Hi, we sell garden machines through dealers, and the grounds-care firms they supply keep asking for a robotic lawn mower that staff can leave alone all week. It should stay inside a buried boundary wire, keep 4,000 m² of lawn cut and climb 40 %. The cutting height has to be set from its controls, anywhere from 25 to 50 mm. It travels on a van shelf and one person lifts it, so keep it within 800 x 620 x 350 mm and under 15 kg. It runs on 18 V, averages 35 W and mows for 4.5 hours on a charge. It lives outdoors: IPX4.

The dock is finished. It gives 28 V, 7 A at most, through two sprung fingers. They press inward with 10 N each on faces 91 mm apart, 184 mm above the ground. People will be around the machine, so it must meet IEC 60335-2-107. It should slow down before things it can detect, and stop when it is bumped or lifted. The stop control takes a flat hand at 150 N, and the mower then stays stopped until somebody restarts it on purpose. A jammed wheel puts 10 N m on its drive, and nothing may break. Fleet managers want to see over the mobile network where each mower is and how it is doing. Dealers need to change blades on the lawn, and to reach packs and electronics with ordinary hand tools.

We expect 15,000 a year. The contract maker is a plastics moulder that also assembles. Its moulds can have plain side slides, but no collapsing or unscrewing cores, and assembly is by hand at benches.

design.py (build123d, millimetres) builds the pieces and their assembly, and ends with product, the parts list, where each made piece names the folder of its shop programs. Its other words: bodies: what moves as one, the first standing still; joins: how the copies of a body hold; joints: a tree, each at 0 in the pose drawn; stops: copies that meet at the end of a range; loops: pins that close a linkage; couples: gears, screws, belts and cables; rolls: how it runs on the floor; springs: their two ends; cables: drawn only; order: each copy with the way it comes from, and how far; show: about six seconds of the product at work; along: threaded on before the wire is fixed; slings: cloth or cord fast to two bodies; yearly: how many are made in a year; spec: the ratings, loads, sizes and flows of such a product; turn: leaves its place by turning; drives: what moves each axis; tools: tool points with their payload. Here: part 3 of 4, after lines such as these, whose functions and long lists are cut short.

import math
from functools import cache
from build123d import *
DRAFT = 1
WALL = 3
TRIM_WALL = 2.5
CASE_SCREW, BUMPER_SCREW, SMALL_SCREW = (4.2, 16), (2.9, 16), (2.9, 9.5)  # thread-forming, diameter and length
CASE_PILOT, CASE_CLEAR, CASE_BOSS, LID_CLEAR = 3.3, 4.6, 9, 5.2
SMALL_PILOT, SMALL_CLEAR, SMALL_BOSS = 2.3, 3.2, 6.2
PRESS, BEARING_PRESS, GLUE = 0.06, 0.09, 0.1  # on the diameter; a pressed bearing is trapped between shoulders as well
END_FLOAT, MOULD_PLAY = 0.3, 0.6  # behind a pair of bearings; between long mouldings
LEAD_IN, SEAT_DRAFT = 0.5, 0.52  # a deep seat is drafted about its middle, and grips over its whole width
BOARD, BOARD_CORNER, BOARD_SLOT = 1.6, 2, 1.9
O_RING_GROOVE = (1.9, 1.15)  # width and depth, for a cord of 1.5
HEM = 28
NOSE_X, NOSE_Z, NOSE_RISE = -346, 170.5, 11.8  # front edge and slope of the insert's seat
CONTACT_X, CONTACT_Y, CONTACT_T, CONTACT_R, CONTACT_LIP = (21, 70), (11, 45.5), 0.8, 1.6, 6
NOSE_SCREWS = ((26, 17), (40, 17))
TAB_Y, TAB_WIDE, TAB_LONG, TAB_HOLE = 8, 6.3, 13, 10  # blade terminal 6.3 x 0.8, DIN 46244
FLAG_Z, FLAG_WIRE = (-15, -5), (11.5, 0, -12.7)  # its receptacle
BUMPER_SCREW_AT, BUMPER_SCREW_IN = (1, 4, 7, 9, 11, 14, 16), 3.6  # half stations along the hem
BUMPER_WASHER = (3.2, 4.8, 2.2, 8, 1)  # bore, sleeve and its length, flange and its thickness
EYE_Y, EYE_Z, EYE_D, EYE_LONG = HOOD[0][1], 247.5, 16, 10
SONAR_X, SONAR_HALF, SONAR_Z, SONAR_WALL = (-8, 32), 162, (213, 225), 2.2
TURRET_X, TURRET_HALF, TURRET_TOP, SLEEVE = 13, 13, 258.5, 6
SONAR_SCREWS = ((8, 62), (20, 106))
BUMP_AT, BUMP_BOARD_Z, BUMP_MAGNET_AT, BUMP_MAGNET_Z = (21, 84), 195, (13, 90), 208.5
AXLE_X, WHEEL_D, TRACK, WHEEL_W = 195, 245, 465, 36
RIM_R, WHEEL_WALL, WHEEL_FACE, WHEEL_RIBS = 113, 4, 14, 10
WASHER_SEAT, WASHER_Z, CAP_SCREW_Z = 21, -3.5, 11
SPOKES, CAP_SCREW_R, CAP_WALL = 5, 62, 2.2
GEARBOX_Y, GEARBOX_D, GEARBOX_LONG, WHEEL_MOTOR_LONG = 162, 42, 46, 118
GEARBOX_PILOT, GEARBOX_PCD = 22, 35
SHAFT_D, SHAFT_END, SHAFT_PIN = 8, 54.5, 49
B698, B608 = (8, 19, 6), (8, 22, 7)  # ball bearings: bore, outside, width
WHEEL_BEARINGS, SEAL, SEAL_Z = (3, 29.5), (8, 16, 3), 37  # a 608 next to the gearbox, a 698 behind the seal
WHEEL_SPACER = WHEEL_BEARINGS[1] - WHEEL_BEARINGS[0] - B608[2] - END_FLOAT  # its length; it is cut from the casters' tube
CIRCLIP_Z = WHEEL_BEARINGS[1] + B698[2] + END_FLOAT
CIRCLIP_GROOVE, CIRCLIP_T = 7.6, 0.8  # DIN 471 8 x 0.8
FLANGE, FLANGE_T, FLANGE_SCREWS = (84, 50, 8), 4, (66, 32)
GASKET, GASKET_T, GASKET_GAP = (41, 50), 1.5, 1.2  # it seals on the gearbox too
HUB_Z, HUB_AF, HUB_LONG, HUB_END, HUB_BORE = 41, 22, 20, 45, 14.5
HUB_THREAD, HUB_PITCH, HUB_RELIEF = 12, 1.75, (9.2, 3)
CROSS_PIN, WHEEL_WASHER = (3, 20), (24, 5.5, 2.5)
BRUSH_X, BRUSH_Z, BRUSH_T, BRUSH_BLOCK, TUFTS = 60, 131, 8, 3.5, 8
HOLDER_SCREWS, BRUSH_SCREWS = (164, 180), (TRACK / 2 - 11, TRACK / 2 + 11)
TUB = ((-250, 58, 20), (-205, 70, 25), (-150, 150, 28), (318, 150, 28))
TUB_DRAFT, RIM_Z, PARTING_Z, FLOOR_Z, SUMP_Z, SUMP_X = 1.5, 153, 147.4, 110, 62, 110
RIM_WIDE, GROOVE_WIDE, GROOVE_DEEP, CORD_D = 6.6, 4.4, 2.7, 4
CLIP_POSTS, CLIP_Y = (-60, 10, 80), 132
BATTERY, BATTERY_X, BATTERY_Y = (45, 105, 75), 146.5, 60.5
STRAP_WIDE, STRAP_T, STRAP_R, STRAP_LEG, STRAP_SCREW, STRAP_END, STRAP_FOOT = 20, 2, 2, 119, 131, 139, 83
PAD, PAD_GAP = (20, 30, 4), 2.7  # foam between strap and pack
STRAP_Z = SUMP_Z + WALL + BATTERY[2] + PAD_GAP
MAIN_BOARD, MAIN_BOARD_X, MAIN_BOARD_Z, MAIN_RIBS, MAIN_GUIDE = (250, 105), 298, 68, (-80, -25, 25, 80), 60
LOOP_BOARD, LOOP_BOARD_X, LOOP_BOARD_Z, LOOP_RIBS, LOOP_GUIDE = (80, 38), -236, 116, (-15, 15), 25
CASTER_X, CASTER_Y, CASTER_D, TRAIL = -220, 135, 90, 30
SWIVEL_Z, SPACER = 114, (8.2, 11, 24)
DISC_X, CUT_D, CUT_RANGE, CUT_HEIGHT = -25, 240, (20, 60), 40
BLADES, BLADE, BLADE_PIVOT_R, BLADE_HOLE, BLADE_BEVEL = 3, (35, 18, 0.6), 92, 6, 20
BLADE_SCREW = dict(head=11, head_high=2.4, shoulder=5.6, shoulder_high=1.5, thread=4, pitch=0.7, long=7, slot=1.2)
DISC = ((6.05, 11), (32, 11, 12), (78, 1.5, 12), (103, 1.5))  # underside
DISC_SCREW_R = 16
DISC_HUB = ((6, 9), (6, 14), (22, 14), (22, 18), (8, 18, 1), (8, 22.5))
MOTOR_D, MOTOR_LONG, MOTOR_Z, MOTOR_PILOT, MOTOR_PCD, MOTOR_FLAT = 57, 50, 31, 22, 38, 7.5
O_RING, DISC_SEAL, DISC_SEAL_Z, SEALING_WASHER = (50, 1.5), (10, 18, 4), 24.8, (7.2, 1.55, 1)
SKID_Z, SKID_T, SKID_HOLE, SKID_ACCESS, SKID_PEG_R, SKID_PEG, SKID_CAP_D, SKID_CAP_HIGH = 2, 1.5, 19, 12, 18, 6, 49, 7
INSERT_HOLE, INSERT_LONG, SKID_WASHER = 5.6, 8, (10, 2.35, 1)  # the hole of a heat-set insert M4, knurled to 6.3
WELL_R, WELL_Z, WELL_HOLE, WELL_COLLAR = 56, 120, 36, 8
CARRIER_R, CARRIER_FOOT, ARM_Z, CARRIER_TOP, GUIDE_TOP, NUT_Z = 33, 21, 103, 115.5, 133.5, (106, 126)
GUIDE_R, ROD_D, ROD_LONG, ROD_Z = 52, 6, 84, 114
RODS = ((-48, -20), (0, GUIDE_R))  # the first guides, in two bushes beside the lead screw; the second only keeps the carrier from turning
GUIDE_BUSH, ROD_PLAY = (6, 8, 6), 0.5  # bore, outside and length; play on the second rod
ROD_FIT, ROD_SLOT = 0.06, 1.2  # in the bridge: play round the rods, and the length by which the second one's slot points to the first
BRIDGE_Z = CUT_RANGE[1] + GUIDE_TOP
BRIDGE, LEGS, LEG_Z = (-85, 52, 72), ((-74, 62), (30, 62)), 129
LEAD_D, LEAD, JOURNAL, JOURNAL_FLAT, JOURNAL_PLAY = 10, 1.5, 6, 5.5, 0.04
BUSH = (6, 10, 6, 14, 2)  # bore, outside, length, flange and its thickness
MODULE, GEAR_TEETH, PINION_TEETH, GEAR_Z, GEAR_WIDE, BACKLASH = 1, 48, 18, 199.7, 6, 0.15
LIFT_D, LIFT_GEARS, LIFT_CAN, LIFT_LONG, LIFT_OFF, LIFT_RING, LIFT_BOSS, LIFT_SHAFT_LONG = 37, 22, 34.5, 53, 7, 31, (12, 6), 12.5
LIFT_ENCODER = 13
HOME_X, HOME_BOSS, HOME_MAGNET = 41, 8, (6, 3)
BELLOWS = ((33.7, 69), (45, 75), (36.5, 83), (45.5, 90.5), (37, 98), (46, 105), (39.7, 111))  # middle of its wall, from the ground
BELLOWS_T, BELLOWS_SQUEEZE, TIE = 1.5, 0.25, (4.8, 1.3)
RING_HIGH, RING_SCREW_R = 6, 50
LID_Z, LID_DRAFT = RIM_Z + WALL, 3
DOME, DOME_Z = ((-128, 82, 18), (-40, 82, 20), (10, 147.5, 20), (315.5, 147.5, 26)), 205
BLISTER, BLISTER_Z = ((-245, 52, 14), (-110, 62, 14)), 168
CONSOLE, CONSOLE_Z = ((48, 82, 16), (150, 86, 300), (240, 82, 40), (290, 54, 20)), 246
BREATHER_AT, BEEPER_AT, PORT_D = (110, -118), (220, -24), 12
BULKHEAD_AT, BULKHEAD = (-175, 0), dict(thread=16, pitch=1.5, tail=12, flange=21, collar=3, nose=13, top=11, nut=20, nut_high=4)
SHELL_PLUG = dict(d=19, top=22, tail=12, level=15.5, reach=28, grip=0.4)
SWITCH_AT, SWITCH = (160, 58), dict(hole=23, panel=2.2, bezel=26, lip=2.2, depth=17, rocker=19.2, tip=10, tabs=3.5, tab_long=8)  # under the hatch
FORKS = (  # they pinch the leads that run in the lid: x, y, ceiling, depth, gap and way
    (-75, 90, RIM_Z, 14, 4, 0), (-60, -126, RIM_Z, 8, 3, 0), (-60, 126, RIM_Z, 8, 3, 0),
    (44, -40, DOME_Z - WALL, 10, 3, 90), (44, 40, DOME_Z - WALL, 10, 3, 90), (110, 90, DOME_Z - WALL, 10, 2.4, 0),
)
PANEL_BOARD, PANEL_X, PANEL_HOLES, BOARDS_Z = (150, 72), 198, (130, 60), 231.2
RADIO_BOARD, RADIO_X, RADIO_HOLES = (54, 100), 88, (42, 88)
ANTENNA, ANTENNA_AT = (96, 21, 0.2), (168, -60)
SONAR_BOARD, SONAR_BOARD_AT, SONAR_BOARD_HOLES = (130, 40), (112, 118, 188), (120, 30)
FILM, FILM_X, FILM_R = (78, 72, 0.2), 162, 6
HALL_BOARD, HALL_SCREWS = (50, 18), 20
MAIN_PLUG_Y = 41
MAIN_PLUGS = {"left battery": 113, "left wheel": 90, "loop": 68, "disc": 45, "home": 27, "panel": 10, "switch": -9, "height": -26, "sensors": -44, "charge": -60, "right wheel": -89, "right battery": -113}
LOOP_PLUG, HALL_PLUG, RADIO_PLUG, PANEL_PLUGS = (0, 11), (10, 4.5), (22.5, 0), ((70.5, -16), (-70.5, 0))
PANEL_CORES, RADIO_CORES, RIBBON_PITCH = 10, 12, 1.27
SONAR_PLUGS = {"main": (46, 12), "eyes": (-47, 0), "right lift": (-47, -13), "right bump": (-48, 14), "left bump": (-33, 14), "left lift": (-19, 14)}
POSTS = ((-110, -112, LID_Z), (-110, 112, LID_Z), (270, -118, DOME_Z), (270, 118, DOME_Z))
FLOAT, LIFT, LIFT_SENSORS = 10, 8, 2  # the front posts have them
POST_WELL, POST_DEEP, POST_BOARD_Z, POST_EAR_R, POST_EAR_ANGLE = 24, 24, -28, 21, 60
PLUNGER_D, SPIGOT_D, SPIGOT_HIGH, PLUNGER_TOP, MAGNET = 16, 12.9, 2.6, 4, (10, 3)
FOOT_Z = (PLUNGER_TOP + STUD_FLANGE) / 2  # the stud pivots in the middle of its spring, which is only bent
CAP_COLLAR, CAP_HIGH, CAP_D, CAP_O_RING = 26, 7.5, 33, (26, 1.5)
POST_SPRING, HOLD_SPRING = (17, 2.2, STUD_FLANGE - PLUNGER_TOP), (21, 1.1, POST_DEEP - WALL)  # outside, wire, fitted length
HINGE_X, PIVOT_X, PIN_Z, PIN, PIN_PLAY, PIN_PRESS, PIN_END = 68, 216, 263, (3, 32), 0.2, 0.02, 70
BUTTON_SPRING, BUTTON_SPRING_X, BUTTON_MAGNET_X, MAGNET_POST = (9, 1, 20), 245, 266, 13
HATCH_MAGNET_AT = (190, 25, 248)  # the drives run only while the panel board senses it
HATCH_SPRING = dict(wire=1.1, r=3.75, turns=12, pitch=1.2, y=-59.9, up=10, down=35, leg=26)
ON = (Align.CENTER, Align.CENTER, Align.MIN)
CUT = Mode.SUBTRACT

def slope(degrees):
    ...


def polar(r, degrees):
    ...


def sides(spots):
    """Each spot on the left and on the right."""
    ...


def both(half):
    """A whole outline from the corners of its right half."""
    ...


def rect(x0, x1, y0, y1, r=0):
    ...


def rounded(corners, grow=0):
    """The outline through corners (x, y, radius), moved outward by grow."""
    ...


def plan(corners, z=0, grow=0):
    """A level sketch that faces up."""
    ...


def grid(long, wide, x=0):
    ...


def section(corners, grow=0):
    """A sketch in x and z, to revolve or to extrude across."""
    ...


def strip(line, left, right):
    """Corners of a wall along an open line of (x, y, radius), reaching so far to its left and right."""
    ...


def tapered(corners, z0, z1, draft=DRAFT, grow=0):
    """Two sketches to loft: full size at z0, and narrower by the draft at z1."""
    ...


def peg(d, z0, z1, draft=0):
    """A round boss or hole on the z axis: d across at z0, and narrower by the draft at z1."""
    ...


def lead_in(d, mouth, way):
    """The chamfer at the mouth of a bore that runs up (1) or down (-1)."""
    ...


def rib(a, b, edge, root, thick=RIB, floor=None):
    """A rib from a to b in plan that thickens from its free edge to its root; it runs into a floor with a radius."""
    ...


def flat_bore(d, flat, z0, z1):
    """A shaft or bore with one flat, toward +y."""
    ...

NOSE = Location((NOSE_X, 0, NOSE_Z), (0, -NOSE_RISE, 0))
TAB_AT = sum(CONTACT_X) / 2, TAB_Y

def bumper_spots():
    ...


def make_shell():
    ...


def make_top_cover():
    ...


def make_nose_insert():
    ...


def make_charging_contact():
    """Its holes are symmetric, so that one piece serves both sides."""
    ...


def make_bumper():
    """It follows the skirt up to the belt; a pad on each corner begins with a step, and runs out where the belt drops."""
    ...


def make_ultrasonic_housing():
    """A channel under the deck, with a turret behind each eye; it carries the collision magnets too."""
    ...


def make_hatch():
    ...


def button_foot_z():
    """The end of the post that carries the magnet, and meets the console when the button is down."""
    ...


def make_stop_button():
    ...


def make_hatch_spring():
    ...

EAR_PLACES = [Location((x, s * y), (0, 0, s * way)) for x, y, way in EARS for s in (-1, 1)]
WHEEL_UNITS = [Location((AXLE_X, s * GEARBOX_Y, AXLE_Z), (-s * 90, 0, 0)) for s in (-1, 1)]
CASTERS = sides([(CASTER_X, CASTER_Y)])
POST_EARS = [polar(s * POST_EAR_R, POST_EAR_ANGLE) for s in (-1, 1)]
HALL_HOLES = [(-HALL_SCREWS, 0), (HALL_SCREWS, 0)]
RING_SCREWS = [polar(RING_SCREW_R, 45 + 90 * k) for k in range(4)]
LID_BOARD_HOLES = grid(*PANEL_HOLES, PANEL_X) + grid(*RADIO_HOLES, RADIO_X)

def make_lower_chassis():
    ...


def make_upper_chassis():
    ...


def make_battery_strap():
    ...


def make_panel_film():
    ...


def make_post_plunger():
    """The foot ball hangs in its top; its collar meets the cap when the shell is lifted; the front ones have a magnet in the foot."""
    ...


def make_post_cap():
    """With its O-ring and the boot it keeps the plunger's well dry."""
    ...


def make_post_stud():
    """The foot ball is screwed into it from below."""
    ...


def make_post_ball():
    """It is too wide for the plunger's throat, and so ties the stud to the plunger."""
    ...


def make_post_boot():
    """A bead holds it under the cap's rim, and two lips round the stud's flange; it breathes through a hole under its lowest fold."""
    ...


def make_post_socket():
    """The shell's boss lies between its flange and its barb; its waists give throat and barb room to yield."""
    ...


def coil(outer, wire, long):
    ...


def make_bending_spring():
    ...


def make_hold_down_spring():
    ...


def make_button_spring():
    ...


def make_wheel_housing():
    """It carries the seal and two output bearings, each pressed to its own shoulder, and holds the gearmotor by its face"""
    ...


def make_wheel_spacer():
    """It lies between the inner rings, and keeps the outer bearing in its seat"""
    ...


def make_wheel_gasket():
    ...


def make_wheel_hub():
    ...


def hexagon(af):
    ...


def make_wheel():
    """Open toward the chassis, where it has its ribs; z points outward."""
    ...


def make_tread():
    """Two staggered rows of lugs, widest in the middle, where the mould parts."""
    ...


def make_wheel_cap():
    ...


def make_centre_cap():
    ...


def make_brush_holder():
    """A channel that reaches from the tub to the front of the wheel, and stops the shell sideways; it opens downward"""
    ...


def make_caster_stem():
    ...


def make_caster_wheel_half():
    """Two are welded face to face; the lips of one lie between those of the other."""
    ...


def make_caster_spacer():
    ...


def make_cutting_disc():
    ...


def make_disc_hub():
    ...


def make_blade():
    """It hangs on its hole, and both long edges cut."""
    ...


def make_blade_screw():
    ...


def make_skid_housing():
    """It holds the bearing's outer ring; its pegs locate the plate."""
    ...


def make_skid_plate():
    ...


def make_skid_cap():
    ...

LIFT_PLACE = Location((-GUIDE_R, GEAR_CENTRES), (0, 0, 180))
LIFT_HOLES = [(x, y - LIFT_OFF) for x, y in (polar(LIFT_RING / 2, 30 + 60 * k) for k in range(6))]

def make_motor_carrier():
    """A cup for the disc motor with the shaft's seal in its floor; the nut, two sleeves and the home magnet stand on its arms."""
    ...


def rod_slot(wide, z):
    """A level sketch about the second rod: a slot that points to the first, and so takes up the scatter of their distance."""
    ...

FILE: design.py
def make_height_bridge():
    """A table on four hollow legs; it steadies the rods and the screw, and carries the height motor."""
    front, rear, half = BRIDGE
    foot, top, (a, b, c, d) = LEG_Z - BRIDGE_Z, ROD_Z + ROD_LONG - BRIDGE_Z, sides(LEGS)
    with BuildPart() as bridge:
        loft(tapered(rect(front, rear, -half, half, 11), 0, WALL), ruled=True)
        add([rib(p, q, -6, 1) for p, q in ((a, b), (b, d), (d, c), (c, a))])
        with Locations(a, b, c, d):
            add(peg(13.6, foot, 1, -0.8))
            add([peg(9.4, foot + WALL, WALL, -0.8), peg(CASE_CLEAR, foot, foot + WALL)], mode=CUT)
        with Locations(RODS[0]):
            add(peg(ROD_D + 5, 1, top, DRAFT))
            Hole((ROD_D + ROD_FIT) / 2)
            add(lead_in(ROD_D, 0, 1), mode=CUT)
        loft([rod_slot(ROD_D + 5, 1), rod_slot(ROD_D + 5 - 2 * (top - 1) * slope(DRAFT), top)], ruled=True)
        extrude(rod_slot(ROD_D + ROD_FIT, 0), top, mode=CUT)
        loft([rod_slot(ROD_D + 2 * LEAD_IN, 0), rod_slot(ROD_D, LEAD_IN)], ruled=True, mode=CUT)
        with Locations((-GUIDE_R, 0)):
            Hole((BUSH[1] - PRESS) / 2)
            add(lead_in(BUSH[1], 0, 1), mode=CUT)
        with Locations(LIFT_PLACE):
            Hole(LIFT_BOSS[0] / 2 + 0.15)
            with Locations(*LIFT_HOLES[::2]):
                Hole(1.7)
        with Locations(*[(HOME_X + y, x) for x, y in HALL_HOLES]):
            add(peg(SMALL_BOSS, -HOME_BOSS, 1, -DRAFT))
            Hole(SMALL_PILOT / 2)
        Hole(CARRIER_R - 11)
    return bridge.part


def lead_screw_levels():
    """Foot, end of the thread, start of the flat and top, from the lower shoulder."""
    shoulder = WELL_Z + WALL + BUSH[4]
    return -BUSH[2] + 0.5, BRIDGE_Z - BUSH[4] - shoulder - MOULD_PLAY, GEAR_Z - 2 - shoulder, GEAR_Z + GEAR_WIDE + 0.3 - shoulder


def make_lead_screw():
    foot, end, flat, top = lead_screw_levels()
    j, r = (JOURNAL - JOURNAL_PLAY) / 2, LEAD_D / 2
    with BuildPart() as screw:
        revolve(section([(0, foot), (j - 0.4, foot), (j, foot + 0.4), (j, 0), (r - 0.9, 0), (r, 0.9), (r, end - 0.9), (r - 0.9, end), (j, end), (j, top - 0.4), (j - 0.4, top), (0, top)]))
        extrude(plan(rect(-r, r, JOURNAL_FLAT - JOURNAL / 2, r), flat), top, mode=CUT)
    return screw.part


def gear(teeth):
    """The outline of an involute spur gear of 20 degrees, with a tooth on +x."""
    pitch = MODULE * teeth / 2
    base, root, tip = pitch * math.cos(math.radians(20)), pitch - 1.25 * MODULE, pitch + MODULE
    involute = lambda r: (roll := math.sqrt(max((r / base) ** 2 - 1, 0))) - math.atan(roll)
    half = lambda r: math.degrees((math.pi * MODULE / 2 - BACKLASH) / (2 * pitch) + involute(pitch) - involute(r))
    radii = (max(base, root), pitch, tip)
    edges = []
    for k in range(teeth):
        up, down, after = ([polar(r, 360 * (k + step) / teeth + way * half(r)) for r in (root, *radii)] for step, way in ((0, -1), (0, 1), (1, -1)))
        edges += [Edge.make_three_point_arc(*up[1:]), Edge.make_line(up[-1], down[-1]), Edge.make_three_point_arc(*down[1:]), Edge.make_line(down[0], after[0])]
        edges += [Edge.make_line(*flank[:2]) for flank in (up, down) if base > root]
    return Face(Wire(edges))


def make_height_gear():
    with BuildPart() as wheel:
        extrude(gear(GEAR_TEETH), GEAR_WIDE, dir=(0, 0, 1))
        add(peg(JOURNAL + 5, 0, -2))
        revolve(section(rect(JOURNAL / 2 + 2.5, MODULE * GEAR_TEETH / 2 - 3.5, 3, GEAR_WIDE)), mode=CUT)
        add(flat_bore(JOURNAL - JOURNAL_PLAY - PRESS, JOURNAL_FLAT - JOURNAL_PLAY / 2 - PRESS, -2, GEAR_WIDE), mode=CUT)
    return wheel.part


def make_height_pinion():
    with BuildPart() as pinion:
        extrude(gear(PINION_TEETH), GEAR_WIDE, dir=(0, 0, 1))
        revolve(section(rect(JOURNAL / 2 + 1.7, MODULE * PINION_TEETH / 2 - 2.7, 3, GEAR_WIDE)), mode=CUT)
        add(flat_bore(JOURNAL - PRESS, JOURNAL_FLAT - PRESS, 0, GEAR_WIDE), mode=CUT)
    return pinion.part


def make_bellows():
    """A lip in its upper cuff seals on the tub's collar."""
    (low, _), (high, _), lip = BELLOWS[0], BELLOWS[-1], WELL_Z - WELL_COLLAR / 2
    with BuildPart() as bellows:
        revolve(section(strip([(low, CUT_HEIGHT + CARRIER_FOOT), *((r, z, 1.3) for r, z in BELLOWS), (high, WELL_Z - 1)], BELLOWS_T / 2, BELLOWS_T / 2)))
        revolve(section([(high, lip - 2), (high - BELLOWS_T, lip - 0.4), (high - BELLOWS_T, lip + 0.4), (high, lip + 2)]))
    return bellows.part


def make_bellows_ring():
    """Drawn up by its screws, it squeezes the upper cuff onto the tub's collar."""
    bore = 2 * (BELLOWS[-1][0] - BELLOWS_SQUEEZE) + BELLOWS_T
    with BuildPart() as ring:
        with BuildSketch():
            with PolarLocations(0, 2, 45, 180):
                SlotCenterToCenter(2 * RING_SCREW_R, 8)
        extrude(amount=-TRIM_WALL)
        add(peg(bore + 2 * TRIM_WALL, 0, -RING_HIGH, DRAFT))
        add([peg(bore, 0, -RING_HIGH, DRAFT / 2), peg(bore + 1, 0, -0.5, 45)], mode=CUT)
        with Locations(*RING_SCREWS):
            Hole(SMALL_CLEAR / 2)
    return ring.part


# ---------------------------------------------------------------- circuit boards, bare
def board(size, holes=(), ribbons=()):
    with BuildPart() as plate:
        with BuildSketch():
            RectangleRounded(*size, BOARD_CORNER)
            if holes:
                with Locations(*holes):
                    Circle(SMALL_CLEAR / 2, mode=CUT)
            for at, cores, turn in ribbons:  # pegs of a Molex Picoflex header
                with Locations(Location(at, turn)), Locations(*sides([(-2.025, RIBBON_PITCH / 2 * (cores - 1) + 1.8)])):
                    Circle(0.75, mode=CUT)
        extrude(amount=BOARD)
    return plate.part


def make_main_board():
    with BuildPart() as plate:
        add(board(MAIN_BOARD, ribbons=[((MAIN_PLUGS["panel"], MAIN_PLUG_Y), PANEL_CORES, 90)]))
        with Locations((MAIN_PLUGS["switch"], MAIN_PLUG_Y)), Locations((-6.17, -2.325), (6.17, -2.325)):  # pegs of a Molex Mega-Fit header
            Hole(1.5)
    return plate.part


def make_loop_board():
    return board(LOOP_BOARD)


def make_hall_board():
    return board(HALL_BOARD, HALL_HOLES)


def make_panel_board():
    return board(PANEL_BOARD, grid(*PANEL_HOLES), [(PANEL_PLUGS[0], PANEL_CORES, 0), (PANEL_PLUGS[1], RADIO_CORES, 0)])


def make_radio_board():
    return board(RADIO_BOARD, grid(*RADIO_HOLES), [(RADIO_PLUG, RADIO_CORES, 0)])


def make_ultrasonic_board():
    return board(SONAR_BOARD, grid(*SONAR_BOARD_HOLES))


# ---------------------------------------------------------------- bought units
def make_wheel_motor():
    """Brushless motor with Hall sensors on a two-stage planetary gearbox."""
    r, end = GEARBOX_D / 2, -WHEEL_MOTOR_LONG
    outline = [(5.05, 2), (GEARBOX_PILOT / 2, 2), (GEARBOX_PILOT / 2, 0), (r, 0), (r, -GEARBOX_LONG), (r - 1, -GEARBOX_LONG), (r - 1, -GEARBOX_LONG - 3), (r - 0.2, -GEARBOX_LONG - 3)]
    with BuildPart() as motor:
        revolve(section(outline + [(r - 0.2, end + 12), (r - 0.8, end + 12), (r - 0.8, end, 2), (0, end), (0, -12), (5.05, -12)]))
        with PolarLocations(GEARBOX_PCD / 2, 4, 45):
            Hole(2, 8)
    return motor.part


def make_wheel_motor_shaft():
    r, groove, shoulder = SHAFT_D / 2, CIRCLIP_Z - 0.05, WHEEL_BEARINGS[0] - END_FLOAT
    outline = [(0, -11.9), (5, -11.9), (5, shoulder), (r, shoulder), (r, groove), (CIRCLIP_GROOVE / 2, groove), (CIRCLIP_GROOVE / 2, groove + CIRCLIP_T + 0.1), (r, groove + CIRCLIP_T + 0.1)]
    with BuildPart() as shaft:
        revolve(section(outline + [(r, SHAFT_END - 0.6), (r - 0.6, SHAFT_END), (0, SHAFT_END)]))
        with Locations(Location((0, 0, SHAFT_PIN), (90, 0, 0))):
            Cylinder(CROSS_PIN[0] / 2, 2 * SHAFT_D, mode=CUT)
    return shaft.part


def make_disc_motor():
    r, top = MOTOR_D / 2, MOTOR_Z + MOTOR_LONG
    outline = [(5.05, MOTOR_Z - 2), (MOTOR_PILOT / 2, MOTOR_Z - 2), (MOTOR_PILOT / 2, MOTOR_Z), (r, MOTOR_Z), (r, MOTOR_Z + 8), (r - 0.5, MOTOR_Z + 8), (r - 0.5, top - 12), (r, top - 12)]
    with BuildPart() as motor:
        revolve(section(outline + [(r, top, 2), (0, top), (0, MOTOR_Z + 12), (5.05, MOTOR_Z + 12)]))
        with PolarLocations(MOTOR_PCD / 2, 4, 45):
            add(peg(4, MOTOR_Z, MOTOR_Z + 7), mode=CUT)
    return motor.part


def make_disc_motor_shaft():
    low, high = DISC_HUB[0][1], DISC_HUB[-1][1]
    with BuildPart() as shaft:
        add([peg(10, high, MOTOR_Z + 11.9), flat_bore(SHAFT_D, MOTOR_FLAT, SKID_Z + 0.3, high)])
        add(peg(5, SKID_Z, low + 5), mode=CUT)
    return shaft.part


def make_height_motor():
    with BuildPart() as motor:
        with Locations((0, -LIFT_OFF)):
            add([peg(LIFT_D, 0, -LIFT_GEARS), peg(LIFT_CAN, -LIFT_GEARS, -LIFT_LONG), peg(LIFT_CAN - 2, -LIFT_LONG - 2.5, -LIFT_LONG - 4), peg(14, -LIFT_LONG, -LIFT_LONG - LIFT_ENCODER)])
        with Locations(*LIFT_HOLES):
            Hole(1.5, 3.6)
        add(peg(LIFT_BOSS[0], 0, LIFT_BOSS[1]))
        Hole(JOURNAL / 2 + 0.03, LIFT_BOSS[1])
    return motor.part


def make_height_motor_shaft():
    with BuildPart() as shaft:
        add([peg(JOURNAL, 0.1 - LIFT_BOSS[1], GEAR_Z - BRIDGE_Z), flat_bore(JOURNAL, JOURNAL_FLAT, GEAR_Z - BRIDGE_Z, LIFT_SHAFT_LONG)])
    return shaft.part


def make_battery():
    with BuildPart() as pack:
        Box(*BATTERY, align=ON)
        fillet(pack.edges(), 4)
        with Locations((-BATTERY[0] / 3, -BATTERY[1] / 3, BATTERY[2])):
            Box(8, 14, 4, align=ON)  # where its lead leaves
    return pack.part


def make_battery_pad():
    with BuildPart() as pad:
        Box(*PAD, align=ON)
    return pad.part


def make_flag_receptacle():
    (low, high), (reach, _, level), jaw = FLAG_Z, FLAG_WIRE, (CONTACT_T - PRESS) / 2
    with BuildPart() as flag:
        extrude(plan(rect(-4.5, 4.5, -2.3, 2.3, 1), low), high - low)
        with Locations(Location((0, 0, level), (0, 90, 0))):
            add(peg(4.2, 4, reach))
        extrude(plan(rect(-TAB_WIDE / 2, TAB_WIDE / 2, -jaw, jaw), high), -TAB_LONG - high - 0.5, mode=CUT)
    return flag.part


def make_transducer():
    with BuildPart() as can:
        Cylinder(EYE_D / 2, EYE_LONG, align=ON)
        chamfer(can.edges().filter_by(GeomType.CIRCLE), 0.5)
    return can.part


def make_brush():
    """Its tufts point to +x and end at the tread."""
    wide, reach = WHEEL_W + 2, AXLE_X - WHEEL_D / 2 - BRUSH_X - 0.2
    with BuildPart() as brush:
        extrude(plan(rect(-8, 4, -wide / 2, wide / 2, 2)), -BRUSH_BLOCK)
        with Locations(*[Location((0, (k - (TUFTS - 1) / 2) * (WHEEL_W / TUFTS), -BRUSH_BLOCK / 2), (0, 90, 0)) for k in range(TUFTS)]):
            add(peg(2.8, 3, reach, -3))
        with Locations(*[(0, y - TRACK / 2) for y in BRUSH_SCREWS]):
            Hole(SMALL_CLEAR / 2)
    return brush.part


def make_breather():
    r = PORT_D / 2 - 0.02
    with BuildPart() as vent:
        revolve(section([(r - 1.2, -6), (r - 0.4, -6), (r + 0.45, -WALL - 0.5), (r + 0.45, -WALL - 0.05), (r, -WALL - 0.05), (r, 0), (8.5, 0), (8.5, 4, 1.5), (0, 4.5), (0, 2), (r - 1.2, 2)]))
        with Locations((0, 0, -7)), PolarLocations(0, 2, 0, 180):
            Box(2 * PORT_D, 2, 6.5, align=ON, mode=CUT)
    return vent.part


def make_seal_cord():
    """It lies in the tub's groove, and the lid squeezes it by a third."""
    path = rounded(both(TUB), (RIM_WIDE - WALL) / 2)
    with BuildPart() as cord:
        with BuildSketch(Plane(path @ 0, z_dir=path % 0)):
            Circle(CORD_D / 2)
        sweep(path=path)
    return cord.part


def lip_seal(shaft, outside, wide):
    bore, outer = shaft / 2, outside / 2
    with BuildPart() as seal:
        revolve(section([(outer, 0), (outer, wide), (bore + 0.6, wide), (bore - 0.1, 0.9), (bore + 0.6, 0.2), (bore + 1.3, 0.2), (bore + 1.4, wide - 1), (outer - 1, wide - 1), (outer - 1, 0)]))
    return seal.part


def make_shaft_seal():
    return lip_seal(*SEAL)


def make_disc_seal():
    return lip_seal(*DISC_SEAL)


def make_main_switch():
    s = SWITCH
    r, catch = s["hole"] / 2 - 0.1, -s["panel"] - 0.05
    wing = section([(r - 1, catch), (r + 0.6, catch), (r + 0.6, catch - 0.5), (r - 0.2, 1 - s["depth"]), (r - 1, 1 - s["depth"])])
    with BuildPart() as body:
        revolve(section([(0, -s["depth"]), (r, -s["depth"]), (r, 0), (s["bezel"] / 2, 0), (s["bezel"] / 2, s["lip"], 1), (0, s["lip"])]))
        for turn in (0, 180):
            extrude(wing.rotate(Axis.Z, turn), 2.5, both=True)
        Sphere(s["rocker"] / 2 + 0.2, mode=CUT)
        with Locations(*sides([(0, s["tabs"], -s["depth"] - s["tab_long"])])):
            Box(TAB_WIDE, CONTACT_T, s["tab_long"], align=ON)
    return body.part

def make_main_switch_rocker():
    """It stands at on."""
    r, low, tip = SWITCH["rocker"] / 2, SWITCH["lip"] - 0.2, SWITCH["tip"]
    with BuildPart() as rocker:
        Sphere(r)
        with BuildSketch(Plane.YZ):
            Polygon((-r, -r / 2), (r, -r / 2), (r, low), (0, low), (-r, low + r * slope(2 * tip)), align=None)
        extrude(amount=r, both=True, mode=Mode.INTERSECT)
    return rocker.part


def make_bulkhead_socket():
    s = BULKHEAD
    r, flange, nose = s["thread"] / 2, s["flange"] / 2, s["nose"] / 2
    with BuildPart() as socket:
        revolve(section([(0, -s["tail"]), (r - 0.8, -s["tail"]), (r, 0.8 - s["tail"]), (r, 0), (flange, 0), (flange, s["collar"]), (nose, s["collar"]), (nose, s["top"] - LEAD_IN), (nose - LEAD_IN, s["top"]), (0, s["top"])]))
    return socket.part


def make_bulkhead_nut():
    return nut(BULKHEAD["thread"], BULKHEAD["nut"], BULKHEAD["nut_high"])


def make_shell_plug():
    """Its leads leave to the right."""
    s = SHELL_PLUG
    with BuildPart() as plug:
        revolve(section([(0, BULKHEAD["collar"]), (s["d"] / 2, BULKHEAD["collar"]), (s["d"] / 2, s["top"], 3), (0, s["top"])]))
        with Locations(Location((0, 0, s["level"]), (-90, 0, 0))):
            add(peg(s["tail"], 0, s["reach"], 2))
        add(peg(BULKHEAD["nose"] - s["grip"], 0, BULKHEAD["top"] + 0.2), mode=CUT)
    return plug.part


def make_antenna():
    with BuildPart() as foil:
        with BuildSketch():
            RectangleRounded(*ANTENNA[:2], 1)
        extrude(amount=-ANTENNA[2])
    return foil.part


def make_bellows_tie():
    (wide, thick), r = TIE, BELLOWS[0][0] + BELLOWS_T / 2 - BELLOWS_SQUEEZE
    with BuildPart() as tie:
        add(coil(2 * (r + thick), thick, wide))
        with Locations((r + 0.3 + 2.8, 0, wide / 2)):
            Box(5.6, 8, 7.9)
    return tie.part


def o_ring(bore, cord):
    with BuildPart() as ring:
        Torus((bore + cord) / 2, cord / 2)
    return ring.part


def make_o_ring():
    return o_ring(*O_RING)


def make_post_o_ring():
    return o_ring(*CAP_O_RING)


# ---------------------------------------------------------------- standard parts
def headed(d, long, head, key, tip):
    """A screw from its head's outline, with a socket of that key and a point of that length."""
    high = max(z for _, z, *_ in head)
    with BuildPart() as screw:
        revolve(section([(0, -long), (max(d / 2 - tip / 2 - 0.1, 0.3), -long), (d / 2, tip - long), *head, (0, high)]))
        extrude(plan(hexagon(key), high), -0.45 * d, mode=CUT)
    return screw.part


def pan_screw(d, long, head, high, tip):
    return headed(d, long, [(d / 2, 0), (head / 2, 0), (head / 2, 0.55 * high), (head / 3, high)], 0.7 * d, tip)


def cap_screw(d, long, head, key):
    return headed(d, long, [(d / 2, 0), (head / 2, 0), (head / 2, 0.9 * d), (head / 2 - 0.1 * d, d)], key, 0.5)


def make_case_screw():
    return pan_screw(*CASE_SCREW, 8, 3.5, 3.4)


def make_bumper_screw():
    return pan_screw(*BUMPER_SCREW, 5.5, 2.4, 2.3)


def make_small_screw():
    return pan_screw(*SMALL_SCREW, 5.5, 2.4, 2.3)


def make_height_motor_screw():
    return pan_screw(3, 6, 5.6, 2.4, 0.4)


def make_gearbox_screw():
    return cap_screw(4, 10, 7, 3)


def make_disc_motor_screw():
    return cap_screw(4, 10, 7, 3)


def make_skid_screw():
    return cap_screw(5, 10, 8.5, 4)


def make_disc_screw():
    return headed(4, 8, [(2, -2.48), (4.48, 0)], 2.5, 0.4)


def nut(d, af, high, collar=0):
    with BuildPart() as part:
        extrude(plan(hexagon(af)), high)
        revolve(section([(0, 0), (af / 2, 0), (af * 0.6, 1), (af * 0.6, high - 1), (af / 2, high), (0, high)]), mode=Mode.INTERSECT)
        if collar:
            add(peg(af - 0.8, high, high + collar, 20))
        Hole(d / 2)
    return part.part


def make_wheel_nut():
    return nut(HUB_THREAD, 18, 10.8, 3.6)


def make_caster_nut():
    return nut(B698[0], 13, 6.8, 2.4)


def make_wheel_washer():
    return coil(*WHEEL_WASHER)


def make_skid_washer():
    return coil(*SKID_WASHER)


def make_sealing_washer():
    return coil(*SEALING_WASHER)


def make_bumper_washer():
    """Its sleeve takes the screw's force, and leaves the rubber squeezed by 15 %."""
    bore, sleeve, long, flange, thick = BUMPER_WASHER
    with BuildPart() as washer:
        add([peg(sleeve, 0, -long), peg(flange, 0, thick)])
        Hole(bore / 2)
    return washer.part


def make_698_inner_ring():
    return coil(11.5, (11.5 - B698[0]) / 2, B698[2])


def make_698_outer_ring():
    return coil(B698[1], (B698[1] - 11.6) / 2, B698[2])


def make_608_inner_ring():
    return coil(12.5, (12.5 - B608[0]) / 2, B608[2])


def make_608_outer_ring():
    return coil(B608[1], (B608[1] - 12.6) / 2, B608[2])


def make_guide_rod():
    with BuildPart() as rod:
        Cylinder(ROD_D / 2, ROD_LONG, align=ON)
        chamfer(rod.edges().filter_by(GeomType.CIRCLE), 0.5)
    return rod.part


def make_bush():
    bore, outer, long, flange, thick = BUSH
    with BuildPart() as bush:
        add([peg(outer, 0, thick - long), peg(flange, 0, thick)])
        Hole(bore / 2)
        chamfer(bush.edges().group_by(Axis.Z)[0], 0.3)
    return bush.part


def make_guide_bush():
    """As it is sold it is a little wider than its seat; pressed in, it runs on the rod with 0.04 of play."""
    bore, outer, long = GUIDE_BUSH
    with BuildPart() as bush:
        Cylinder((outer + PRESS) / 2, long, align=ON)
        chamfer(bush.edges().filter_by(GeomType.CIRCLE), 0.3)
        Hole((bore + JOURNAL_PLAY) / 2)
    return bush.part


def make_circlip():
    inner = CIRCLIP_GROOVE / 2
    with BuildPart() as ring:
        with BuildSketch():
            with Locations((0, 0.3)):
                Circle(inner + 1.2)
            with Locations((0, -inner - 0.4)):
                RectangleRounded(6.6, 4.2, 1)
            Circle(inner, mode=CUT)
            with Locations((0, -inner)):
                Rectangle(1.8, 2 * inner, mode=CUT)
            with Locations((-2.1, -5.3), (2.1, -5.3)):
                Circle(0.6, mode=CUT)
        extrude(amount=CIRCLIP_T)
    return ring.part


def make_spring_pin():
    d, long = CROSS_PIN
    with BuildPart() as pin:
        Cylinder(d / 2, long)
        chamfer(pin.edges().filter_by(GeomType.CIRCLE), 0.3)
        Hole(d / 2 - 0.6)
        with Locations((d / 2, 0)):
            Box(d, 0.4, long, mode=CUT)
    return pin.part


def make_hinge_pin():
    with BuildPart() as pin:
        Cylinder(PIN[0] / 2, PIN[1], align=ON)
        chamfer(pin.edges().filter_by(GeomType.CIRCLE), 0.3)
    return pin.part


def make_blade_insert():
    """Its core; the knurl, 6.3 across, melts into the boss"""
    return coil(INSERT_HOLE + PRESS, (INSERT_HOLE + PRESS - BLADE_SCREW["thread"]) / 2, -INSERT_LONG)


def magnet(d, high):
    with BuildPart() as disc:
        Cylinder(d / 2, high, align=ON)
    return disc.part


def make_sensor_magnet():
    return magnet(*MAGNET)


def make_home_magnet():
    return magnet(*HOME_MAGNET)


# ---------------------------------------------------------------- where everything stands
FLIP = Rot(180, 0, 0)
CASTER_PLACES = [Pos(x, y) for x, y in CASTERS]
CASTER_WHEELS = [place * Location((TRAIL, 0, CASTER_D / 2), (90, 0, 0)) for place in CASTER_PLACES]
WHEEL_PLACES = [unit * Pos(0, 0, TRACK / 2 - GEARBOX_Y) for unit in WHEEL_UNITS]
POST_PLACES = [Pos(*post) for post in POSTS]
CUTTER, BRIDGE_PLACE = Pos(DISC_X, 0, CUT_HEIGHT), Pos(DISC_X, 0, BRIDGE_Z)
LIFT_MOTOR, LEAD_X = BRIDGE_PLACE * LIFT_PLACE, DISC_X - GUIDE_R
BLADE_PLACES = [CUTTER * place for place in PolarLocations(BLADE_PIVOT_R, BLADES)]
HALL_PLACES = [
    *(post * Location((0, 0, POST_BOARD_Z), (0, 0, turn)) * FLIP for post, turn in zip(POST_PLACES[:LIFT_SENSORS], (0, 180))),
    *(Pos(x, y, BUMP_BOARD_Z) * FLIP for x, y in sides([BUMP_AT])),
    BRIDGE_PLACE * Location((HOME_X, 0, -HOME_BOSS), (0, 0, 90)) * FLIP,
]
MAGNET_PLACES = [*(post * Pos(0, 0, -POST_DEEP) for post in POST_PLACES[:LIFT_SENSORS]), *(Pos(x, y, BUMP_MAGNET_Z) for x, y in sides([BUMP_MAGNET_AT])), Pos(BUTTON_MAGNET_X, 0, button_foot_z()), Pos(*HATCH_MAGNET_AT)]
SWITCH_PLACE, BULKHEAD_PLACE, ANTENNA_PLACE = Pos(*SWITCH_AT, CONSOLE_Z), Pos(*BULKHEAD_AT, BLISTER_Z), Pos(*ANTENNA_AT, CONSOLE_Z - WALL)
FLAG_PLACES = [*(NOSE * Pos(x, y) for x, y in sides([TAB_AT])), *(SWITCH_PLACE * Pos(*spot) for spot in sides([(0, SWITCH["tabs"], TAB_LONG - SWITCH["depth"] - SWITCH["tab_long"])]))]
BUMPER_WASHERS = [Pos(x, y, HEM - BUMPER_WASHER[2]) * FLIP for x, y in bumper_spots()]
DISC_MOTOR_SCREWS = [CUTTER * Pos(0, 0, MOTOR_Z - WALL) * spot * FLIP for spot in PolarLocations(MOTOR_PCD / 2, 4, 45)]
MAIN_PLACE = Plane((MAIN_BOARD_X + BOARD, 0, MAIN_BOARD_Z + MAIN_BOARD[1] / 2), x_dir=(0, -1, 0), z_dir=(-1, 0, 0)).location
LOOP_PLACE = Plane((LOOP_BOARD_X, 0, LOOP_BOARD_Z + LOOP_BOARD[1] / 2), x_dir=(0, 1, 0), z_dir=(1, 0, 0)).location
PANEL_PLACE, RADIO_PLACE, SONAR_PLACE = Pos(PANEL_X, 0, BOARDS_Z), Pos(RADIO_X, 0, BOARDS_Z), Pos(*SONAR_BOARD_AT) * FLIP
BATTERY_PLACES = [Location((x, y, SUMP_Z + WALL), (0, 0, 180 * (y > 0))) for x, y in sides([(BATTERY_X, BATTERY_Y)])]
EYE_PLACES = [Location((SONAR_X[0] - SLEEVE + 0.5, y, EYE_Z), (0, 90, 0)) for y in (-EYE_Y, EYE_Y)]
HINGE_PINS = [Location((x, s * PIN_END, PIN_Z), (s * 90, 0, 0)) for x in (HINGE_X, PIVOT_X) for s in (-1, 1)]
SPRING_PLACE = Pos(HINGE_X, HATCH_SPRING["y"], PIN_Z)

BEARINGS = {
    **{f"{side} wheel": [unit * Pos(0, 0, WHEEL_BEARINGS[1])] for side, unit in zip(("left", "right"), WHEEL_UNITS)},
    **{f"{side} swivel": [place * Pos(0, 0, SWIVEL_Z + z) for z in (0, B698[2] + SPACER[2])] for side, place in zip(("left", "right"), CASTER_PLACES)},
    **{f"{side} caster": [place * Pos(0, 0, z) for z in (-SPACER[2] / 2 - B698[2], SPACER[2] / 2)] for side, place in zip(("left", "right"), CASTER_WHEELS)},
}
BIG_BEARINGS = [CUTTER * Pos(0, 0, SKID_Z), *(unit * Pos(0, 0, WHEEL_BEARINGS[0]) for unit in WHEEL_UNITS)]
CASE_SCREWS = {
    "lid": [ear * Pos(0, 0, LID_Z) for ear in EAR_PLACES],
    **{side: [unit * Pos(x, y, FLANGE_T) for x, y in grid(*FLANGE_SCREWS)] for side, unit in zip(("left", "right"), WHEEL_UNITS)},
    "bridge": [Pos(DISC_X + x, y, LEG_Z + WALL) for x, y in sides(LEGS)],
    "strap": [Pos(x, y, STRAP_FOOT + STRAP_T) for x, y in sides([(BATTERY_X, STRAP_SCREW)])],
    "holders": [Pos(x, y, BRUSH_Z - WALL) * FLIP for x, y in sides([(BRUSH_X, y) for y in HOLDER_SCREWS])],
}
SMALL_SCREWS = {
    "post caps": [post * Pos(x, y, WALL) for post in POST_PLACES for x, y in POST_EARS],
    "hall boards": [place * Pos(x, y, BOARD) for place in HALL_PLACES[:-1] for x, y in HALL_HOLES],
    "home board": [HALL_PLACES[-1] * Pos(x, y, BOARD) for x, y in HALL_HOLES],
    "lid boards": [Pos(x, y, BOARDS_Z) * FLIP for x, y in LID_BOARD_HOLES],
    "sonar board": [SONAR_PLACE * Pos(x, y, BOARD) for x, y in grid(*SONAR_BOARD_HOLES)],
    "sonar": [Pos(x, y, SONAR_Z[1] - SONAR_WALL) * FLIP for x, y in sides(SONAR_SCREWS)],
    "nose": [NOSE * Pos(x, y, -WALL) * FLIP for x, y in sides(NOSE_SCREWS)],
    **{side: [wheel * Pos(0, 0, CAP_SCREW_Z) * spot * FLIP for spot in PolarLocations(CAP_SCREW_R, SPOKES)] for side, wheel in zip(("left", "right"), WHEEL_PLACES)},
    "brushes": [Pos(x, y, BRUSH_Z - BRUSH_T - BRUSH_BLOCK) * FLIP for x, y in sides([(BRUSH_X, y) for y in BRUSH_SCREWS])],
    "bellows": [Pos(DISC_X + x, y, WELL_Z - TRIM_WALL) * FLIP for x, y in RING_SCREWS],
    "skid": [CUTTER * Pos(0, 0, SKID_Z - SKID_T - 2) * spot * FLIP for spot in PolarLocations(SKID_PEG_R, 3, 60)],
}


def each(places, piece):
    return [place * piece for place in (places if isinstance(places, list) else sum(places.values(), []))]


def above(places, z):
    return [place * Pos(0, 0, z) for place in places]


if __name__ == "__main__":
    assembly = Compound(children=[
        Pos() * make_lower_chassis(),  # Lower chassis-1
        Pos() * make_upper_chassis(),  # Upper chassis-1
        Pos(0, 0, RIM_Z - GROOVE_DEEP + CORD_D / 2) * make_seal_cord(),  # Seal cord-1
        BULKHEAD_PLACE * make_bulkhead_socket(),  # Bulkhead socket-1
        BULKHEAD_PLACE * Pos(0, 0, -WALL) * FLIP * make_bulkhead_nut(),  # Bulkhead nut-1
        BULKHEAD_PLACE * make_shell_plug(),  # Shell plug-1
        SWITCH_PLACE * make_main_switch(),  # Main switch-1
        SWITCH_PLACE * make_main_switch_rocker(),  # Main switch rocker-1
        *each([Pos(*BREATHER_AT, DOME_Z), Pos(*BEEPER_AT, CONSOLE_Z)], make_breather()),  # Breather
        Pos(FILM_X, 0, CONSOLE_Z) * make_panel_film(),  # Panel film-1
        *each(BATTERY_PLACES, make_battery()),  # Battery
        Pos(BATTERY_X, 0, STRAP_FOOT) * make_battery_strap(),  # Battery strap-1
        *each([Pos(x, y, STRAP_Z - PAD[2]) for x, y in sides([(BATTERY_X, BATTERY_Y)])], make_battery_pad()),  # Battery pad
        MAIN_PLACE * make_main_board(),  # Main board-1
        LOOP_PLACE * make_loop_board(),  # Loop board-1
        PANEL_PLACE * make_panel_board(),  # Panel board-1
        RADIO_PLACE * make_radio_board(),  # Radio board-1
        ANTENNA_PLACE * make_antenna(),  # Antenna-1
        SONAR_PLACE * make_ultrasonic_board(),  # Ultrasonic board-1
        *each(HALL_PLACES, make_hall_board()),  # Hall board
        *each(MAGNET_PLACES, make_sensor_magnet()),  # Sensor magnet

        Pos() * make_shell(),  # Shell-1
        Pos() * make_top_cover(),  # Top cover-1
        NOSE * make_nose_insert(),  # Nose insert-1
        *each([NOSE * Location((TAB_AT[0], 0), (0, 0, turn)) for turn in (180, 0)], make_charging_contact()),  # Charging contact
        *each(FLAG_PLACES, make_flag_receptacle()),  # Flag receptacle
        Pos() * make_bumper(),  # Bumper-1
        *each(BUMPER_WASHERS, make_bumper_washer()),  # Bumper washer
        *each(above(BUMPER_WASHERS, BUMPER_WASHER[4]), make_bumper_screw()),  # Bumper screw
        Pos() * make_ultrasonic_housing(),  # Ultrasonic housing-1
        *each(EYE_PLACES, make_transducer()),  # Transducer

        Pos() * make_hatch(),  # Hatch-1
        SPRING_PLACE * make_hatch_spring(),  # Hatch spring-1
        Pos() * make_stop_button(),  # Stop button-1
        Pos(BUTTON_SPRING_X, 0, CONSOLE_Z) * make_button_spring(),  # Button spring-1
        *each(HINGE_PINS, make_hinge_pin()),  # Hinge pin

        *each(POST_PLACES, make_post_plunger()),  # Post plunger
        *each(above(POST_PLACES, -HOLD_SPRING[2]), make_hold_down_spring()),  # Hold-down spring
        *each(POST_PLACES, make_post_cap()),  # Post cap
        *each(above(POST_PLACES, O_RING_GROOVE[1] - CAP_O_RING[1] / 2), make_post_o_ring()),  # Post O-ring
        *each(above(POST_PLACES, PLUNGER_TOP), make_bending_spring()),  # Bending spring
        *each(POST_PLACES, make_post_stud()),  # Post stud
        *each(above(POST_PLACES, FOOT_Z), make_post_ball()),  # Post ball
        *each(POST_PLACES, make_post_boot()),  # Post boot
        *each(POST_PLACES, make_post_socket()),  # Post socket

        *each(WHEEL_UNITS, make_wheel_motor()),  # Wheel motor
        *each(WHEEL_UNITS, make_wheel_motor_shaft()),  # Wheel motor shaft
        *each(WHEEL_UNITS, make_wheel_housing()),  # Wheel housing
        *each(above(WHEEL_UNITS, WHEEL_BEARINGS[1] - WHEEL_SPACER), make_wheel_spacer()),  # Wheel spacer
        *each([unit * Pos(0, 0, FLANGE_T) * spot for unit in WHEEL_UNITS for spot in PolarLocations(GEARBOX_PCD / 2, 4, 45)], make_gearbox_screw()),  # Gearbox screw
        *each(above(WHEEL_UNITS, -GASKET_T), make_wheel_gasket()),  # Wheel gasket
        *each(above(WHEEL_UNITS, CIRCLIP_Z), make_circlip()),  # Circlip
        *each(above(WHEEL_UNITS, SEAL_Z), make_shaft_seal()),  # Shaft seal
        *each(above(WHEEL_UNITS, HUB_Z), make_wheel_hub()),  # Wheel hub
        *each([unit * Location((0, 0, SHAFT_PIN), (90, 0, 0)) for unit in WHEEL_UNITS], make_spring_pin()),  # Spring pin
        *each(WHEEL_PLACES, make_wheel()),  # Wheel
        *each(WHEEL_PLACES, make_tread()),  # Tread
        *each(above(WHEEL_PLACES, WHEEL_FACE), make_wheel_cap()),  # Wheel cap
        *each(above(WHEEL_PLACES, WASHER_Z), make_wheel_washer()),  # Wheel washer
        *each(above(WHEEL_PLACES, WASHER_Z + WHEEL_WASHER[2]), make_wheel_nut()),  # Wheel nut
        *each(above(WHEEL_PLACES, WHEEL_FACE), make_centre_cap()),  # Centre cap
        *each([Location((BRUSH_X, 0, BRUSH_Z), (0, 0, turn)) for turn in (180, 0)], make_brush_holder()),  # Brush holder
        *each([Pos(x, y, BRUSH_Z - BRUSH_T) for x, y in sides([(BRUSH_X, TRACK / 2)])], make_brush()),  # Brush

        *each(CASTER_PLACES, make_caster_stem()),  # Caster stem
        *each([place * turn for place in CASTER_WHEELS for turn in (FLIP, Rot())], make_caster_wheel_half()),  # Caster wheel half
        *each(above(CASTER_PLACES, SWIVEL_Z + B698[2]) + above(CASTER_WHEELS, -SPACER[2] / 2), make_caster_spacer()),  # Caster spacer
        *each([BEARINGS[f"{side} {joint}"][1] * Pos(0, 0, B698[2]) for joint in ("swivel", "caster") for side in ("left", "right")], make_caster_nut()),  # Caster nut
        *each(BEARINGS, make_698_inner_ring()),  # 698 inner ring
        *each(BEARINGS, make_698_outer_ring()),  # 698 outer ring

        *each([Pos(DISC_X + x, y, ROD_Z) for x, y in RODS], make_guide_rod()),  # Guide rod
        *each([Pos(LEAD_X, 0, WELL_Z + WALL), Pos(LEAD_X, 0, BRIDGE_Z) * FLIP], make_bush()),  # Bush
        Pos(LEAD_X, 0, WELL_Z + WALL + BUSH[4]) * make_lead_screw(),  # Lead screw-1
        BRIDGE_PLACE * make_height_bridge(),  # Height bridge-1
        LIFT_MOTOR * make_height_motor(),  # Height motor-1
        LIFT_MOTOR * make_height_motor_shaft(),  # Height motor shaft-1
        *each([LIFT_MOTOR * Pos(x, y, WALL) for x, y in LIFT_HOLES[::2]], make_height_motor_screw()),  # Height motor screw
        Pos(LEAD_X, 0, GEAR_Z) * make_height_gear(),  # Height gear-1
        LIFT_MOTOR * Pos(0, 0, GEAR_Z - BRIDGE_Z) * make_height_pinion(),  # Height pinion-1
        CUTTER * make_motor_carrier(),  # Motor carrier-1
        *each([CUTTER * Pos(*RODS[0], z) for z in (ARM_Z + 0.3, GUIDE_TOP - GUIDE_BUSH[2] - 0.3)], make_guide_bush()),  # Guide bush
        CUTTER * Pos(HOME_X, 0, CARRIER_TOP - HOME_MAGNET[1]) * make_home_magnet(),  # Home magnet-1
        Pos(DISC_X, 0) * make_bellows(),  # Bellows-1
        Pos(DISC_X, 0, WELL_Z) * make_bellows_ring(),  # Bellows ring-1
        CUTTER * Location((0, 0, CARRIER_FOOT + 1.5), (0, 0, 45)) * make_bellows_tie(),  # Bellows tie-1

        CUTTER * Pos(0, 0, MOTOR_Z - O_RING_GROOVE[1] + O_RING[1] / 2) * make_o_ring(),  # O-ring-1
        CUTTER * make_disc_motor(),  # Disc motor-1
        CUTTER * make_disc_motor_shaft(),  # Disc motor shaft-1
        CUTTER * Pos(0, 0, DISC_SEAL_Z) * make_disc_seal(),  # Disc seal-1
        *each(DISC_MOTOR_SCREWS, make_sealing_washer()),  # Sealing washer
        *each(above(DISC_MOTOR_SCREWS, SEALING_WASHER[2]), make_disc_motor_screw()),  # Disc motor screw
        CUTTER * make_disc_hub(),  # Disc hub-1
        CUTTER * make_cutting_disc(),  # Cutting disc-1
        *each([CUTTER * Pos(0, 0, DISC[0][1]) * spot * FLIP for spot in PolarLocations(DISC_SCREW_R, 3, 60)], make_disc_screw()),  # Disc screw
        *each([place * FLIP for place in above(BLADE_PLACES, DISC[-1][1])], make_blade_insert()),  # Blade insert
        *each(above(BLADE_PLACES, 0.05), make_blade()),  # Blade
        *each(BLADE_PLACES, make_blade_screw()),  # Blade screw
        *each(BIG_BEARINGS, make_608_inner_ring()),  # 608 inner ring
        *each(BIG_BEARINGS, make_608_outer_ring()),  # 608 outer ring
        CUTTER * Pos(0, 0, SKID_Z) * FLIP * make_skid_washer(),  # Skid washer-1
        CUTTER * Pos(0, 0, SKID_Z - SKID_WASHER[2]) * FLIP * make_skid_screw(),  # Skid screw-1
        CUTTER * make_skid_housing(),  # Skid housing-1
        CUTTER * Pos(0, 0, SKID_Z) * make_skid_plate(),  # Skid plate-1
        CUTTER * Pos(0, 0, SKID_Z - SKID_T) * make_skid_cap(),  # Skid cap-1

        *each(CASE_SCREWS, make_case_screw()),  # Case screw
        *each(SMALL_SCREWS, make_small_screw()),  # Small screw
    ])


# ---------------------------------------------------------------- the product
UP, DOWN, FORWARD, BACK, LEFT, RIGHT = [0, 0, 1], [0, 0, -1], [-1, 0, 0], [1, 0, 0], [0, -1, 0], [0, 1, 0]
SIDES = ((1, "left", LEFT, RIGHT), (2, "right", RIGHT, LEFT))  # number, name, outward and inward
GREY, BLACK, ORANGE, CHASSIS = "#454a57 plastic", "#1c1d21 plastic", "#f0500f gloss plastic", "#34363b plastic"


def copies(name, count, first=1):
    return [f"{name}-{k}" for k in range(first, first + count)]


def of(k, *names):
    return [f"{name}-{k}" for name in names]


def by_use(name, places):
    names = iter(copies(name, sum(map(len, places.values()))))
    return {use: [next(names) for _ in spots] for use, spots in places.items()}


def point(place, *offset):
    return [round(v, 3) for v in (place * Pos(*offset)).position]


def made(name, material, finish, **more):
    return {name: {"folder": name.lower().replace(" ", "_").replace("-", "_"), "material": material, "finish": finish, **more}}


def unit(bought, material, finish, grams, **more):
    return {"bought": bought, "material": material, "finish": finish, "grams": grams, **more}


def thread(male, d, pitch, start, end):
    return {"male": male, "d": d, "pitch": pitch, "from": list(start), "to": list(end)}


def tapped(d, pitch, spots, start, end):
    return [thread(False, d, pitch, (x, y, start), (x, y, end)) for x, y in spots]


def put(names, way=None, travel=40, **more):
    return {"put": [names] if isinstance(names, str) else names, **({"from": way, "travel": travel} if way else {}), **more}


def group(name, *steps):
    return {"group": name, "steps": list(steps)}


def hinge(name, on, moves, at, axis, **more):
    return {"name": name, "type": "hinge", "on": on, "moves": moves, "at": at, "axis": axis, **more}


CASE, SMALL = by_use("Case screw", CASE_SCREWS), by_use("Small screw", SMALL_SCREWS)
INNER, OUTER = by_use("698 inner ring", BEARINGS), by_use("698 outer ring", BEARINGS)
WHEEL_GEARMOTOR = "brushless planetary gear motor 42 mm, 18 V 30 W, two stages 50:1, 50 rpm, 5 N m, Hall sensors"
DISC_MOTOR = "brushless motor 57 mm, 18 V 50 W, 2300 rpm, 0.2 N m, Hall sensors"
HEIGHT_MOTOR = "gear motor 37 mm with short shaft, 12 V, 300 rpm, 0.12 N m, encoder"
MAIN_SWITCH = "round rocker switch, hole 23, on-off, 16 A at 24 V dc, sealed IP65"
BULKHEAD_SOCKET = "sealed panel socket M16 with its nut, 2 poles 15 A and 4 poles 2 A, keyed, IP67"
BUMPER_SCREWS = 2 * len(BUMPER_SCREW_AT)
PLUNGERS = ("plungers", "plungers", "plungers", "last plunger")
POST_GRIPS = (("Post boot", "Post cap"), ("Post boot", "Post stud"), ("Bending spring", "Post plunger"))
NOSE_UP, NOSE_DOWN, NOSE_FORWARD = (point(Rot(0, -NOSE_RISE, 0), *way) for way in (UP, DOWN, FORWARD))
MAGNET_SEATS = (*copies("Post plunger", LIFT_SENSORS), "Ultrasonic housing-1", "Ultrasonic housing-1", "Stop button-1", "Hatch-1")
SQUARE = lambda pcd: [polar(pcd / 2, 45 + 90 * k) for k in range(4)]


def bearing(use, k):
    return [INNER[use][k], OUTER[use][k]]


def caster_steps(k, side):
    swivel, wheel, (far, near) = f"{side} swivel", f"{side} caster", copies("Caster wheel half", 2, 2 * k - 1)
    return [
        put(bearing(swivel, 0), DOWN), put(f"Caster spacer-{k}", UP), put(bearing(swivel, 1), UP),
        group(f"{side} caster wheel", put(far), put(near, LEFT), put(bearing(wheel, 0), RIGHT), put(f"Caster spacer-{k + 2}", LEFT), put(bearing(wheel, 1), LEFT)),
        group(f"{side} caster", put(f"Caster stem-{k}"), put(f"@{side} caster wheel", LEFT, 70), put(f"Caster nut-{k + 2}", LEFT)),
        put(f"@{side} caster", DOWN, 70), put(f"Caster nut-{k}", UP),
    ]


def wheel_unit_steps(k, side, out, into):
    use = f"{side} wheel"
    steps = [put(f"Wheel housing-{k}"), put(bearing(use, 0), into, 50), put(f"Wheel spacer-{k}", into, 50), put(of(k + 1, "608 inner ring", "608 outer ring"), into, 50)]
    steps += [put(of(k, "Wheel motor", "Wheel motor shaft"), into, 70), put(copies("Gearbox screw", 4, 4 * k - 3), out, 60)]
    steps += [*(put(name, out) for name in of(k, "Circlip", "Shaft seal", "Wheel hub")), put(f"Spring pin-{k}", UP), put(f"Wheel gasket-{k}", into, 130)]
    return [group(f"{side} wheel unit", *steps), put(f"@{side} wheel unit", out, 160), put(CASE[side], out, 80)]


def wheel_steps(k, side, out, into):
    wheel = group(f"{side} wheel", put(f"Wheel-{k}"), put(f"Tread-{k}", in_place="poured"), put(f"Wheel cap-{k}", out), put(SMALL[side], into))
    return [wheel, put(f"@{side} wheel", out, 60), *(put(name, out) for name in of(k, "Wheel washer", "Wheel nut", "Centre cap"))]


def post_steps(k):
    steps = [put(f"Post plunger-{k}"), *(put(name, UP, 60) for name in of(k, "Hold-down spring", "Post cap", "Bending spring", "Post stud")), put(f"Post ball-{k}", DOWN, 70), put(f"Post O-ring-{k}", DOWN)]
    return [group(f"post {k}", *steps, *[put(f"Sensor magnet-{k}", DOWN)] * (k <= LIFT_SENSORS)), put(f"@post {k}", UP)]


def cable(d, start, end, *way, finish="black rubber"):
    """It leaves along start and arrives along end; a point of its way is on the chassis unless it names a body."""
    spots = [Vector(*p[:3]) for p in way]
    heads = [Vector(*start), *((b - a).normalized() + (c - b).normalized() for a, b, c in zip(spots, spots[1:], spots[2:])), Vector(*end)]
    rounded_list = lambda vector: [round(v, 3) for v in vector]
    return {"d": d, "finish": finish, "through": [[p[3] if len(p) > 3 else "chassis", rounded_list(spot), rounded_list(head.normalized())] for p, spot, head in zip(way, spots, heads)]}


def ribbon(cores, *way):
    """Its cores lie side by side across the mower."""
    return [cable(1.2, BACK, BACK, *((x, y + (k - (cores - 1) / 2) * RIBBON_PITCH, z) for x, y, z in way), finish="grey plastic") for k in range(cores)]


def to_main(name):
    x, y, z = point(MAIN_PLACE, MAIN_PLUGS[name], MAIN_PLUG_Y, BOARD + 0.2)
    return (x - 22, y, z + 1), (x, y, z)


def on_board(place, spot, *body):
    return (*point(place, *spot, BOARD + 1.6), *body)


def along_wall(side, z, inward=0):
    """Rearward through the clips and over the wheel motor."""
    y = side * (CLIP_Y - inward)
    return [*((x, y, z) for x in CLIP_POSTS), (130, y, z + 14), (AXLE_X, y - side * 8, z + 30), (240, y - side * 36, z + 34)]


def to_sonar(name):
    """Up into a socket of the ultrasonic board."""
    x, y, z = on_board(SONAR_PLACE, SONAR_PLUGS[name])
    return (x, y, z - 7), (x, y, z)

def from_bulkhead(dx, dy, z):
    """From the socket rearward under the lid, and through its first fork."""
    (x, y), (fork_x, fork_y, *_) = BULKHEAD_AT, FORKS[0]
    return [(x + dx, y + dy, BLISTER_Z - BULKHEAD["tail"]), (x + dx + 4, y + 17, z - 6), (-152, 62, z - 3), (-122, 85, z), (fork_x - 8, fork_y, z), (fork_x + 8, fork_y, z), (-25, fork_y, z)]


def from_plug(dx, dz):
    return point(BULKHEAD_PLACE, dx, SHELL_PLUG["reach"], SHELL_PLUG["level"] + dz)
